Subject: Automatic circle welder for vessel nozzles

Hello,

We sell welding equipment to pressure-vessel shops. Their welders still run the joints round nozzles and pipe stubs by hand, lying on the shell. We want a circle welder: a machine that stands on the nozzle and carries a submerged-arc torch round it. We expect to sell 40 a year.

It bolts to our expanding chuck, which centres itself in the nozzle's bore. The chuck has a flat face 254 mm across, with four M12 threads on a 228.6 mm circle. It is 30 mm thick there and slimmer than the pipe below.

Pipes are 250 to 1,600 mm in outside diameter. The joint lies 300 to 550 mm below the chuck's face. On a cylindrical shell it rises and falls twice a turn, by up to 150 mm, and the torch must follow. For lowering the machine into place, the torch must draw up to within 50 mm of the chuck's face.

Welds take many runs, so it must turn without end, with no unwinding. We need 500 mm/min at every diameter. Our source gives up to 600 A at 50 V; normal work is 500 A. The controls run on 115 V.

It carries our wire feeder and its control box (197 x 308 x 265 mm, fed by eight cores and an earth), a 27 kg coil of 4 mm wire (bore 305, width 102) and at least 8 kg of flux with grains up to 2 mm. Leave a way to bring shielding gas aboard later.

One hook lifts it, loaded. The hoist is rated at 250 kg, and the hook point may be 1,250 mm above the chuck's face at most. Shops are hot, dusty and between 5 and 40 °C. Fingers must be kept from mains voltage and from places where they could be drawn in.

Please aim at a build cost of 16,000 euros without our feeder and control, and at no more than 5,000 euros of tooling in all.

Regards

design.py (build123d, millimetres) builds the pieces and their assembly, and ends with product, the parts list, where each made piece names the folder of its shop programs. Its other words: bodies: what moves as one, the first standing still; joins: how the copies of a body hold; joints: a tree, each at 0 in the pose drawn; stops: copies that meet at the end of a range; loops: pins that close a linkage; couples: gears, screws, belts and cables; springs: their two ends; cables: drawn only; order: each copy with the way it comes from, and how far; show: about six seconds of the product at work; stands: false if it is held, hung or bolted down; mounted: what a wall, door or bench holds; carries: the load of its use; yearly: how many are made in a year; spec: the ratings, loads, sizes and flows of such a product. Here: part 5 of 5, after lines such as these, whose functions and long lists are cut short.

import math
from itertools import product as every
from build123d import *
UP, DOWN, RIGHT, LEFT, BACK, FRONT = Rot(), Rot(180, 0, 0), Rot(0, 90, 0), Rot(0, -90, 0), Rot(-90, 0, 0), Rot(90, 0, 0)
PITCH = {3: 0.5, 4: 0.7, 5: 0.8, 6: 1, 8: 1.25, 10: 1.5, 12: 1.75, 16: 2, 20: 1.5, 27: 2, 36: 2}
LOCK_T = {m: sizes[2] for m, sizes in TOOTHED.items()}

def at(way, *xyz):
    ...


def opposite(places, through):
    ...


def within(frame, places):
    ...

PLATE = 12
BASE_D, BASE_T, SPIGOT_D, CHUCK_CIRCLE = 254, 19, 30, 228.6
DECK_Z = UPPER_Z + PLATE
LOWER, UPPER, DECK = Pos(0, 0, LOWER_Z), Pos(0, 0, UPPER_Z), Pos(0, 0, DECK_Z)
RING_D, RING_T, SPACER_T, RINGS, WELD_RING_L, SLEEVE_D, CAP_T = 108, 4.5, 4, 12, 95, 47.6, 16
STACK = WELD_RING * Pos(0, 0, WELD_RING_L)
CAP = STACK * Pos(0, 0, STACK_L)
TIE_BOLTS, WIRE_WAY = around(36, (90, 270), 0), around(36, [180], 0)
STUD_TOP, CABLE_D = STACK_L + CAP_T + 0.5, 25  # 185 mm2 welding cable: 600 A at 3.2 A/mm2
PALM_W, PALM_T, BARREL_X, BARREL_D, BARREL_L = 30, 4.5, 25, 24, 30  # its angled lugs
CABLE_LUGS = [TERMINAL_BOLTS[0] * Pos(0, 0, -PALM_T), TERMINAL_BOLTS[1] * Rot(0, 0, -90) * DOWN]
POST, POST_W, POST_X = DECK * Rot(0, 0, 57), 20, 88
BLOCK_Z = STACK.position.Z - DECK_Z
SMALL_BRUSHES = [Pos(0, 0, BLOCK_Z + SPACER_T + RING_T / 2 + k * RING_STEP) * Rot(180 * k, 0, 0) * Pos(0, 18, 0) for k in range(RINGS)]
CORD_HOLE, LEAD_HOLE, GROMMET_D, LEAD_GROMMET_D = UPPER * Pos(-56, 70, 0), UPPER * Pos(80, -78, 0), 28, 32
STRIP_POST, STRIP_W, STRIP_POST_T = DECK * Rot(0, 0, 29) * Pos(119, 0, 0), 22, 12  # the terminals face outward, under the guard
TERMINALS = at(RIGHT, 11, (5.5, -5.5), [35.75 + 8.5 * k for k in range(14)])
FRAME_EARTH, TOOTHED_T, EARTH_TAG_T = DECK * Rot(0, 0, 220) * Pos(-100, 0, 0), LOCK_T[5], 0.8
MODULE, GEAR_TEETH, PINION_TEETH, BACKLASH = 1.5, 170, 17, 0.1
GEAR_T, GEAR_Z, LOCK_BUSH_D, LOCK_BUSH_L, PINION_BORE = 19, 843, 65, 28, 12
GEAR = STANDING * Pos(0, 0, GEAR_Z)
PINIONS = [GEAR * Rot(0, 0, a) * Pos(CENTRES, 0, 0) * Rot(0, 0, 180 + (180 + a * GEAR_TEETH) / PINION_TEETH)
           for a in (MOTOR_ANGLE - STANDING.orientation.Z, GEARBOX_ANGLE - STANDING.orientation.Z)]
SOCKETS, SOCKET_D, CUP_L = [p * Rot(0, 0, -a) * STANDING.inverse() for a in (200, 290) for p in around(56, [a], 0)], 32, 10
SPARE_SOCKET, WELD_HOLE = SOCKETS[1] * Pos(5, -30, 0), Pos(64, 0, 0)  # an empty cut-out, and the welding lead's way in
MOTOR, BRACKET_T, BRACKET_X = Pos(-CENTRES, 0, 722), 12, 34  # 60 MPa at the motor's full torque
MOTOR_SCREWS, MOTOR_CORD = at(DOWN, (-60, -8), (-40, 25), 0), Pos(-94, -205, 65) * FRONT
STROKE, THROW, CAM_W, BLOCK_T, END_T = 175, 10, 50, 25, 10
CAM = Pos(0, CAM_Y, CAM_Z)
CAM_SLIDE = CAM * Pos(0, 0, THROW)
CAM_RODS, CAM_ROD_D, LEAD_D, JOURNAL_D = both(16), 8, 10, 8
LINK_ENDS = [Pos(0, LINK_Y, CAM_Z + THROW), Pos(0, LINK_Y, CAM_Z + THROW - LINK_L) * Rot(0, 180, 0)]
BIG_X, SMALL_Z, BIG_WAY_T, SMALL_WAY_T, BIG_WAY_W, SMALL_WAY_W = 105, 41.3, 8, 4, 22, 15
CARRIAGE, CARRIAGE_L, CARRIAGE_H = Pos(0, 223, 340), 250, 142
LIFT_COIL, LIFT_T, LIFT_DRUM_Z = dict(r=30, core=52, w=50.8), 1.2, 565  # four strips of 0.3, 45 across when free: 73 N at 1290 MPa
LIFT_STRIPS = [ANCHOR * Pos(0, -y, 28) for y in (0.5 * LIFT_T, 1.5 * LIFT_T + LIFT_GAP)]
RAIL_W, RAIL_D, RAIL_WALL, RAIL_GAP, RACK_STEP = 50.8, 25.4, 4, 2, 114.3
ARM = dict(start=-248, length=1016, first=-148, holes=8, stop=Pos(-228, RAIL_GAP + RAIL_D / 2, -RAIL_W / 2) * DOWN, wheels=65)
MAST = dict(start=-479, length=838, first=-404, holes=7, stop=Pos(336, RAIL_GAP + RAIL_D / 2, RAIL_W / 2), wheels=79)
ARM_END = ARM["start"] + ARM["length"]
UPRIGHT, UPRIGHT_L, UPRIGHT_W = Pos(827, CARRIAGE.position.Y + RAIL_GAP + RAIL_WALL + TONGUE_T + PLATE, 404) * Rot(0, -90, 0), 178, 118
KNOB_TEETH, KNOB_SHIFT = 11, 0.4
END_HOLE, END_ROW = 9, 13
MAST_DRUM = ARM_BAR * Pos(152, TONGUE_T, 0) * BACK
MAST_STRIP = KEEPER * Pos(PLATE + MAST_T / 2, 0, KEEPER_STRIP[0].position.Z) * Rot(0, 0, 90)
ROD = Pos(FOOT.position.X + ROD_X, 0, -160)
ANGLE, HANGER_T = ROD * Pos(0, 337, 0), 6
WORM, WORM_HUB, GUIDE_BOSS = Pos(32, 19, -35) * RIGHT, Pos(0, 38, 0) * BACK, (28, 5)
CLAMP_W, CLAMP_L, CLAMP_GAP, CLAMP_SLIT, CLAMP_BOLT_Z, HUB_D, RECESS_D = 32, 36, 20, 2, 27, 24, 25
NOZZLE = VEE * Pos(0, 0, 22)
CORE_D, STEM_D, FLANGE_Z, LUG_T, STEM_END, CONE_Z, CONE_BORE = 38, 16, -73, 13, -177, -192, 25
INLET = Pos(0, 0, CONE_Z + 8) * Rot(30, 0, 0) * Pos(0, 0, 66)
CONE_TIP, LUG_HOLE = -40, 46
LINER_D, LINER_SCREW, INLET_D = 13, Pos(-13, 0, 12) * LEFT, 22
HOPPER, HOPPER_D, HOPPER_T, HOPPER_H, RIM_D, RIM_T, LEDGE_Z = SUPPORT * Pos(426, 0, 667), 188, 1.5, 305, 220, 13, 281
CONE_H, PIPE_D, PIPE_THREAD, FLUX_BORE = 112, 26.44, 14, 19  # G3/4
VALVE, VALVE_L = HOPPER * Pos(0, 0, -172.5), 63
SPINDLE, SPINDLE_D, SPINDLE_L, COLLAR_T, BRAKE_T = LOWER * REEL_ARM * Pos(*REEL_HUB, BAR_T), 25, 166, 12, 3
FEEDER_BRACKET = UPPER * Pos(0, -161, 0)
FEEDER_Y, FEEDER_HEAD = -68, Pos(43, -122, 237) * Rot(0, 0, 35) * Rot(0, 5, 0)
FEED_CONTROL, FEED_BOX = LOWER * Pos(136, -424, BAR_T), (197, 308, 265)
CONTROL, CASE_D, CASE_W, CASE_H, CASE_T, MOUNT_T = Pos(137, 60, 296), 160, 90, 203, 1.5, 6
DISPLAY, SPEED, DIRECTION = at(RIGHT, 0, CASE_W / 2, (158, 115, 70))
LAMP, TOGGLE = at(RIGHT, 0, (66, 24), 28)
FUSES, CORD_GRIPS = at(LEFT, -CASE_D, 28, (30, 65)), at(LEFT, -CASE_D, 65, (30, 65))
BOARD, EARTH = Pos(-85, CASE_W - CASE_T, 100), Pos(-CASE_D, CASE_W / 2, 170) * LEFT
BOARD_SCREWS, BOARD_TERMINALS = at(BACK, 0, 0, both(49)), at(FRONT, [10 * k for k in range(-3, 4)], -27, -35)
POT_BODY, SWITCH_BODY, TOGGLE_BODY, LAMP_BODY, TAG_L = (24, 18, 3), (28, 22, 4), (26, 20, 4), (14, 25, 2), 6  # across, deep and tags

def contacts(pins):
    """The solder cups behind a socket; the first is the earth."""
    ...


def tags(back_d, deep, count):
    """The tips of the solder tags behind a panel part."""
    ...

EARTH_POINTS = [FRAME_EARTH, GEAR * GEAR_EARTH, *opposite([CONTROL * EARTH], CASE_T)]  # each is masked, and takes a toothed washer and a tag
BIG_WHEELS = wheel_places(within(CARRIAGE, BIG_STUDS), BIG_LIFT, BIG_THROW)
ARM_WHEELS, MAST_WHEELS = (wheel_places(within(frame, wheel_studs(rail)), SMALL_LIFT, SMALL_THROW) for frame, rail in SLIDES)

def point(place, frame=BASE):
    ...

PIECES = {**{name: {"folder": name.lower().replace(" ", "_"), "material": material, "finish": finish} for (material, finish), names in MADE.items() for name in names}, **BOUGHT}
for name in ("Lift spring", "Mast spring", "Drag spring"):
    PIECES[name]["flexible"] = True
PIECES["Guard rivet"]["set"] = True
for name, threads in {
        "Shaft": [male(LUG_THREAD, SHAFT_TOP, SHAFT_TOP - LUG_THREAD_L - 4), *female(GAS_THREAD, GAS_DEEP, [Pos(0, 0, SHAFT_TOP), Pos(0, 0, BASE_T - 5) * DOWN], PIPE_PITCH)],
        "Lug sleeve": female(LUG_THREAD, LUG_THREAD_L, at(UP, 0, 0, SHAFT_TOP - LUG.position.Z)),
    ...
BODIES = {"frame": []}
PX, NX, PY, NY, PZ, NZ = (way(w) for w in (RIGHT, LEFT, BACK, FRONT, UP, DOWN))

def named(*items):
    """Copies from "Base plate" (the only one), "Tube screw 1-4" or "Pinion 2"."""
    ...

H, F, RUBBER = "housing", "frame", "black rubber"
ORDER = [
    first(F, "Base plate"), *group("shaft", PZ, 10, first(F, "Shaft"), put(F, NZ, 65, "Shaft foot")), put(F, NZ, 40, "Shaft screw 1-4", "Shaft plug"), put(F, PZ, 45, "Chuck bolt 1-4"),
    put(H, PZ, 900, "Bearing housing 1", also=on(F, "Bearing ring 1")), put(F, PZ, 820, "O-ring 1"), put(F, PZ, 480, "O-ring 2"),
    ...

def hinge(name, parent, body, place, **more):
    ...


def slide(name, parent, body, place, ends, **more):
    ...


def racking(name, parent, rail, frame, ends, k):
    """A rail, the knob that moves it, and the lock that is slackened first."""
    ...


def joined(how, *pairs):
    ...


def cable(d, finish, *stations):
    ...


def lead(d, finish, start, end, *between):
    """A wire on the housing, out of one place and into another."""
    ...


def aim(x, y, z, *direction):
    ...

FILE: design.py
def wiring():
    """Cores inside the rotation control, then the cords and leads of the machine."""
    pot, switch, toggle, lamp, mains_fuse, motor_fuse = (within(CONTROL * p, tags(*body)) for p, body in (
        (SPEED, POT_BODY), (DIRECTION, SWITCH_BODY), (TOGGLE, TOGGLE_BODY), *((p, LAMP_BODY) for p in (LAMP, *FUSES))))
    grips, board, strip_in, strip_out = within(CONTROL, CORD_GRIPS), within(CONTROL * BOARD, BOARD_TERMINALS), within(STRIP_POST, TERMINALS[:14]), within(STRIP_POST, TERMINALS[14:])
    (supply, armature), (frame_earth, gear_earth, earth) = opposite(grips, 9), (p * Pos(18, 0, TOOTHED_T + 2.2) * RIGHT for p in EARTH_POINTS)
    meter = within(CONTROL * DISPLAY, at(DOWN, 0, (-12, -4, 4, 12), -18))
    nine, four = (within(GEAR * socket, contacts(pins)) for socket, pins in zip(SOCKETS, (9, 4)))
    # From the bottom: two earth rings, live and neutral of the rotation control, and the eight cores of the feeder control. Both supplies are fused at 5 A in their plugs
    feeds = [four[0], nine[0], *four[1:3], *nine[1:]]
    # Two cords rise through the grommet and run between collector and brush post; their jackets end behind the terminal strip
    rotation, feeder = ([STRIP_POST * Pos(-19, 20, z) * Rot(0, 0, 32) * LEFT, POST * Pos(POST_X - 22, 0, z) * BACK, DECK * Pos(-6, CORD_HOLE.position.Y + y, z) * LEFT,
                         *within(CORD_HOLE, at(DOWN, 0, y, (PLATE, 0)))] for y, z in ((5, 48), (-5, 59)))
    cores = {"brown": [(supply, mains_fuse[0]), (mains_fuse[1], toggle[0]), (toggle[1], board[0]), (board[0], lamp[0]), (board[0], meter[2])],
             "blue": [(supply, toggle[2]), (toggle[3], board[1]), (board[1], lamp[1]), (board[1], meter[3])],
             "green": [(supply, earth), (earth, armature)], "white": list(zip(pot, board[2:5])),
             "red": [(board[5], motor_fuse[0]), (motor_fuse[1], switch[0]), (switch[1], armature), (board[5], meter[0])],
             "black": [(board[6], switch[2]), (switch[3], armature), (board[6], meter[1])]}
    return [*(lead(2, f"{colour} plastic", *pair) for colour, pairs in cores.items() for pair in pairs),
            *(lead(2, "white plastic", POST * b * Pos(POST_X - POST_W / 2 + 6, 0, 0) * RIGHT, t, *[POST * Pos(POST_X + 18, 4, b.position.Z) * FRONT] * (1 - k % 2),
                   POST * Pos(POST_X + 10, -28, b.position.Z - 12) * DOWN, STRIP_POST * Pos(10, 22, t.position.Z - DECK_Z + 15) * DOWN) for k, (b, t) in enumerate(zip(SMALL_BRUSHES, strip_in))),
            # Each of these is soldered into the wire hole of its own ring
            *(cable(2, "white plastic", (F, feed), *[(F, CAP * aim(-30, -40, CAP_T + 8, -1, 1, 0))] * (k in (0, 2, 3)),
                    (F, CAP * WIRE_WAY[0] * Pos(0, 0, CAP_T) * DOWN), (F, STACK * WIRE_WAY[0] * Pos(0, 0, b.position.Z - BLOCK_Z + RING_T) * DOWN),
                    (F, STACK * WIRE_WAY[0] * Rot(0, 0, 30 * k) * Pos(6.5, 0, b.position.Z - BLOCK_Z) * RIGHT)) for k, (b, feed) in enumerate(zip(SMALL_BRUSHES, feeds))),
            # Both earth pins meet at the gear and both earth brushes at the housing, so either plug earths everything through two rings
            # The earth cores are 0.75 mm2, crimped by twos and threes in one tag
            *(cable(2, "green plastic", (F, pin), (F, gear_earth * DOWN)) for pin in feeds[:2]),
            *(lead(2, "green plastic", strip_out[k], frame_earth, STRIP_POST * Pos(0, -16, strip_out[k].position.Z - DECK_Z) * LEFT, STRIP_POST * Pos(-30, -14, 20) * LEFT) for k in (0, 1, RINGS)),
            lead(8, RUBBER, rotation[0], supply * DOWN, *rotation[1:], grips[0] * DOWN),
            lead(8, RUBBER, armature * DOWN, MOTOR * MOTOR_CORD, grips[1], Pos(-150, 20, 520),
                 *within(MOTOR, [Pos(-70, -150, -25) * FRONT, Pos(-90, -290, -15) * FRONT, MOTOR_CORD * Pos(0, 0, 85) * DOWN])),
            lead(8, RUBBER, feeder[0], FEED_CONTROL * Pos(-150, FEED_BOX[1] - 1, 220) * BACK, *feeder[1:], Pos(-80, 0, 440) * FRONT),
            lead(8, RUBBER, FEED_CONTROL * Pos(-150, 260, FEED_BOX[2] - 1), FEEDER_BRACKET * Pos(0, FEEDER_Y, -12) * DOWN),
            # The rotation control's cores take terminals 2 to 4, the feeder control's 5 to 13
            *(lead(2, f"{colour} plastic", cord[0] * DOWN, t, *(STRIP_POST * Pos(x, y, t.position.Z - DECK_Z) * heading for x, y, heading in ((7, 19, RIGHT), (17, 2, FRONT))))
              for t, (cord, colour) in zip(strip_out[1:], [*every([rotation], ("green", "brown", "blue")), *every([feeder], ["white"] * 8 + ["green"])]))]

def hoses():
    head, barb, inlet = FEEDER_BRACKET * FEEDER_HEAD, VALVE * Pos(0, 0, -VALVE_L / 2 - 32) * DOWN, NOZZLE * INLET
    run = [(H, aim(400, 0, 625, 1, 0.5, -0.6)), ("arm", aim(680, 0, 460, 1, -0.4, -1.2)), ("nozzle", NOZZLE * Pos(0, 0, 375) * DOWN)]
    supply_lug, brush_lug = (p * Pos(BARREL_X, 0, BARREL_L) for p in CABLE_LUGS)
    shunt_in, shunt_out = (FEED_CONTROL * Pos(x, FEED_BOX[1] - 1, z) * BACK for x, z in ((-70, 70), (-25, 215)))
    return [cable(LINER_D, RUBBER, (H, head * Pos(122, 0, 0) * RIGHT), *run, *(("nozzle", NOZZLE * Pos(0, 0, z) * DOWN) for z in (40, 4))),
            cable(25.4, "clear", (H, barb), (H, barb * Pos(0, 0, 140)), *(("nozzle", inlet * Pos(0, 0, z) * DOWN) for z in (130, 8))),  # pushed over both barbs
            cable(CABLE_D, RUBBER, (F, supply_lug), (F, GEAR * WELD_HOLE * Pos(0, 0, GEAR_T))),  # the end of the lead from the welding source
            # This lead drops through its grommet and swings out in a wide bow to enter the feeder control low down
            lead(CABLE_D, RUBBER, brush_lug, shunt_in, *(LEAD_HOLE * Pos(0, 0, z) * DOWN for z in (PLATE, 0)), Pos(75, 0, 340) * DOWN),
            cable(CABLE_D, RUBBER, (H, shunt_out), (H, aim(190, -10, 460, 1, 0.2, 1)), *((body, Pos(-15, 15, -15) * p) for body, p in run),
                  ("nozzle", NOZZLE * Pos(LUG_HOLE + 10, 0, 40) * DOWN), ("nozzle", NOZZLE * Pos(LUG_HOLE, 0, FLANGE_Z) * DOWN)),
            lead(4, "copper", SPINDLE * Rot(0, 0, 170) * Pos(152, 0, 92) * FRONT, head * Pos(-180, 0, 0) * LEFT)]


STUD_REACH = 6.5 + math.sqrt(10 ** 2 - (SMALL_Z - RAIL_W / 2 - LOCK_T[8] - 8) ** 2)  # from a rail stop to the stud that it meets
ARM_RANGE = [CARRIAGE_L / 2 + 4.25 + END_HOLE - ARM_END, -ARM["stop"].position.X - ARM["wheels"] - STUD_REACH]
MAST_RANGE = [MAST["wheels"] + STUD_REACH - MAST["stop"].position.X, -UPRIGHT_L / 2 - 4.25 - END_HOLE - MAST["start"]]
SWING_RANGE = [-195, 29.8]  # with the tilt, it brings the tip in to a 152 mm circle
RACK_RATIO = math.pi * MODULE * KNOB_TEETH / 360
WHEEL_PLACES = [(f"{size}{kind} wheel {k}", body, p) for size, body, places, start in (("large", "carriage", BIG_WHEELS, 1), ("small", "carriage", ARM_WHEELS, 1), ("small", "arm", MAST_WHEELS, 3))
                for kind, pair in (("", places[:2]), (" eccentric", places[2:])) for k, p in enumerate(pair, start)]

product = {
    "name": "Circle welder", "yearly": 40, "pieces": PIECES, "bodies": BODIES, "order": ORDER,
    "stands": False, "mounted": named("Base plate", "Chuck bolt 1-4"),
    # The pins of the link, the wheel studs and the screws of drums, spindle and lug go in with thread locker, gas and flux threads with sealant
    "joins": [
        *joined("press", ("Shaft foot", "Shaft"), ("Housing bush 1-2", "Housing tube"), (f"Control brush 1-{RINGS}", "Brush block")),
        # Each coil is wound smaller than its drum and grips it by its own curl, and the drums turn on their screws as the strip pays out
        *joined("press", ("Lift spring coil 1", "Lift drum 1"), ("Lift spring coil 2", "Lift drum 2"), ("Mast spring coil", "Mast drum")),
        *joined("clamp", ("Keyless bush", "Shaft"), ("Keyless bush", "Large gear")),  # its screws and tapered sleeves are drawn as one
        *joined("clamp", ("Knuckle clamp 1", "Torch rod"), ("Knuckle clamp 2", "Torch stub"), ("Hose clip 1", "Hose barb"), ("Hose clip 2", "Flux tube")),
        *joined("weld", ("Shaft foot", "Shaft"), ("Lug strap", "Lug sleeve"), ("Bar socket", "Lug strap"), ("Cable hook", "Cable bar"), ("Hopper neck", "Hopper cone"), ("Hopper shell", "Hopper cone"),
                ("Hopper rim", "Hopper shell"), ("Hopper rod", "Hopper rim"), ("Screen handle", "Screen")),  # TIG
        *joined("solder", ("Nozzle lug", "Nozzle body"), ("Welding stud", "Welding ring"), ("Flux tube", "Cone body")),  # silver solder
        *joined("glue", ("Cam scale", "Cam base")), *joined("rests", ("Screen", "Hopper rim")), *joined("snap", ("Cord grip 1-2", "Control case")),
        *joined("stake", ("Guard rivet 1-4", "Lower guard"))],  # blind rivets, upset by their mandrels
    # Drawn clamped, though each can be slackened and set: the cam's phase, the link's length, the eccentric studs, the hopper's rod, the hanger's slot, the torch rod along its flat,
    # the nozzle in its strap, the flux cone and the cable bar. The rolls of the feeder and the knobs of its control are drawn fixed
    "joints": [
        hinge("turn", F, H, UP), hinge("motor", H, "motor shaft", PINIONS[0], holds_by=named("Gearmotor", "Gearmotor shaft")), hinge("gearbox", H, "gearbox input", PINIONS[1]),
        hinge("cam", H, "cam", CAM * BACK), slide("throw", "cam", "cam slide", CAM_SLIDE, [-THROW, STROKE / 2 - THROW]), hinge("cam knob", "cam slide", "cam screw", CAM_SLIDE),
        hinge("link", "cam slide", "link", LINK_ENDS[0] * BACK), slide("lift", H, "carriage", CARRIAGE, [-STROKE / 2 - THROW, STROKE / 2 - THROW]),
        *racking("reach", "carriage", "arm", CARRIAGE, ARM_RANGE, 1), *racking("height", "arm", "mast", UPRIGHT, MAST_RANGE, 2),
        hinge("tilt", "mast", "torch", ANGLE * WORM_HUB, holds_by=named("Worm box", "Worm hub")), hinge("tilt knob", "mast", "worm", ANGLE * WORM),
        hinge("swing", "torch", "nozzle", ROD * Pos(0, 0, CLAMP_BOLT_Z) * RIGHT, range=SWING_RANGE, holds_by=named("Friction washer", "Knuckle clamp 2")),
        hinge("reel", H, "reel", SPINDLE),  # the wire turns it, and its weight on the brake washer stops it
        hinge("valve", H, "valve lever", VALVE * BACK, range=[0, 90], holds_by=named("Valve body", "Valve lever")),
        hinge("speed", H, "speed knob", CONTROL * SPEED, range=[-1800, 1800], holds_by=named("Potentiometer", "Potentiometer shaft")),
        hinge("direction", H, "direction knob", CONTROL * DIRECTION, range=[-45, 45], holds_by=named("Direction switch", "Direction shaft")),
        hinge("mains", H, "toggle", CONTROL * TOGGLE * Pos(0, 0, 6) * BACK, range=[-13, 13], holds_by=named("Toggle switch", "Toggle lever")),
        *(hinge(name, body, name, p) for name, body, p in WHEEL_PLACES)],
    "loops": [{"between": ["link", "carriage"], "at": point(LINK_ENDS[1]), "axis": PY}],  # both ends of the link are balls that only turn about their pins

    "couples": [
        {"follows": "turn", "drive": "motor", "ratio": PINION_TEETH / GEAR_TEETH, "between": named("Large gear", "Pinion 1")},
        {"follows": "gearbox", "drive": "turn", "ratio": GEAR_TEETH / PINION_TEETH, "between": named("Pinion 2", "Large gear")},
        {"follows": "cam", "drive": "gearbox", "ratio": 1 / 5, "between": named("Gearbox output", "Gearbox input")},
        {"follows": "throw", "drive": "cam knob", "ratio": PITCH[LEAD_D] / 360, "between": named("Cam block", "Lead screw")},
        {"follows": "reach", "drive": "arm knob", "ratio": RACK_RATIO, "between": named("Arm rack", "Pinion shaft 1")},
        {"follows": "height", "drive": "mast knob", "ratio": RACK_RATIO, "between": named("Mast rack", "Pinion shaft 2")},
        {"follows": "tilt", "drive": "tilt knob", "ratio": 1 / 40, "between": named("Worm hub", "Worm shaft")}],
    "stops": [
        {"joint": "throw", "at": -THROW, "between": named("Cam end plate 1", "Cam block")}, {"joint": "throw", "at": STROKE / 2 - THROW, "between": named("Cam end plate 2", "Cam block")},
        {"joint": "reach", "at": ARM_RANGE[0], "between": named("Rail end screw 1", "Carriage plate")}, {"joint": "reach", "at": ARM_RANGE[1], "between": named("Rail stop 1", "Small stud 1")},
        {"joint": "height", "at": MAST_RANGE[0], "between": named("Rail stop 2", "Small stud 4")}, {"joint": "height", "at": MAST_RANGE[1], "between": named("Rail end screw 3", "Upright carriage")},
        {"joint": "swing", "at": SWING_RANGE[0], "between": named("Vee strap", "Torch rod")}, {"joint": "swing", "at": SWING_RANGE[1], "between": named("Strap stud 1", "Knuckle clamp 1")}],
    "springs": [
        *({"copy": f"Lift spring-{k}", "from": [H, point(s * Pos(0, 0, LIFT_DRUM_Z - s.position.Z))], "to": ["carriage", point(s)]} for k, s in enumerate(LIFT_STRIPS, 1)),
        {"copy": "Mast spring-1", "from": ["arm", point(MAST_STRIP * Pos(0, 0, MAST_DRUM.position.Z - MAST_STRIP.position.Z))], "to": ["mast", point(MAST_STRIP)]}],
    "cables": wiring() + hoses(),
    "carries": [{"on": named("Reel"), "newtons": 265}, {"on": named("Hopper cone"), "newtons": 120}],
    "spec": {"volts": 115, "watts": 350, "mates": [["Base plate-1", f"PCD {CHUCK_CIRCLE}"]],  # of the controls; the welding circuit is 600 A at 50 V
             "loads": [{"on": "Lug strap-1", "newtons": 2000, "way": PZ}],  # hoisted with wire, flux and chuck
             "flows": [{"of": "flux", "bar": 0, "in": point(HOPPER * Pos(0, 0, -CONE_H - 20)), "out": point(VALVE * Pos(0, 0, -VALVE_L / 2 - 5)), "open": {"valve": 0}, "shut": {"valve": 90}, "bore": 15}]},
    "show": [{"move": {"cam knob": 9600}, "seconds": 1}, {"move": {"arm lock": 180, "mast lock": 180}, "seconds": 0.4},
             {"move": {"arm knob": -1400, "mast knob": 500}, "seconds": 1.2}, {"move": {"arm lock": 0, "mast lock": 0}, "seconds": 0.4},
             {"move": {"motor": 3600, "reel": 360}, "seconds": 4.5, "steady": True}]}
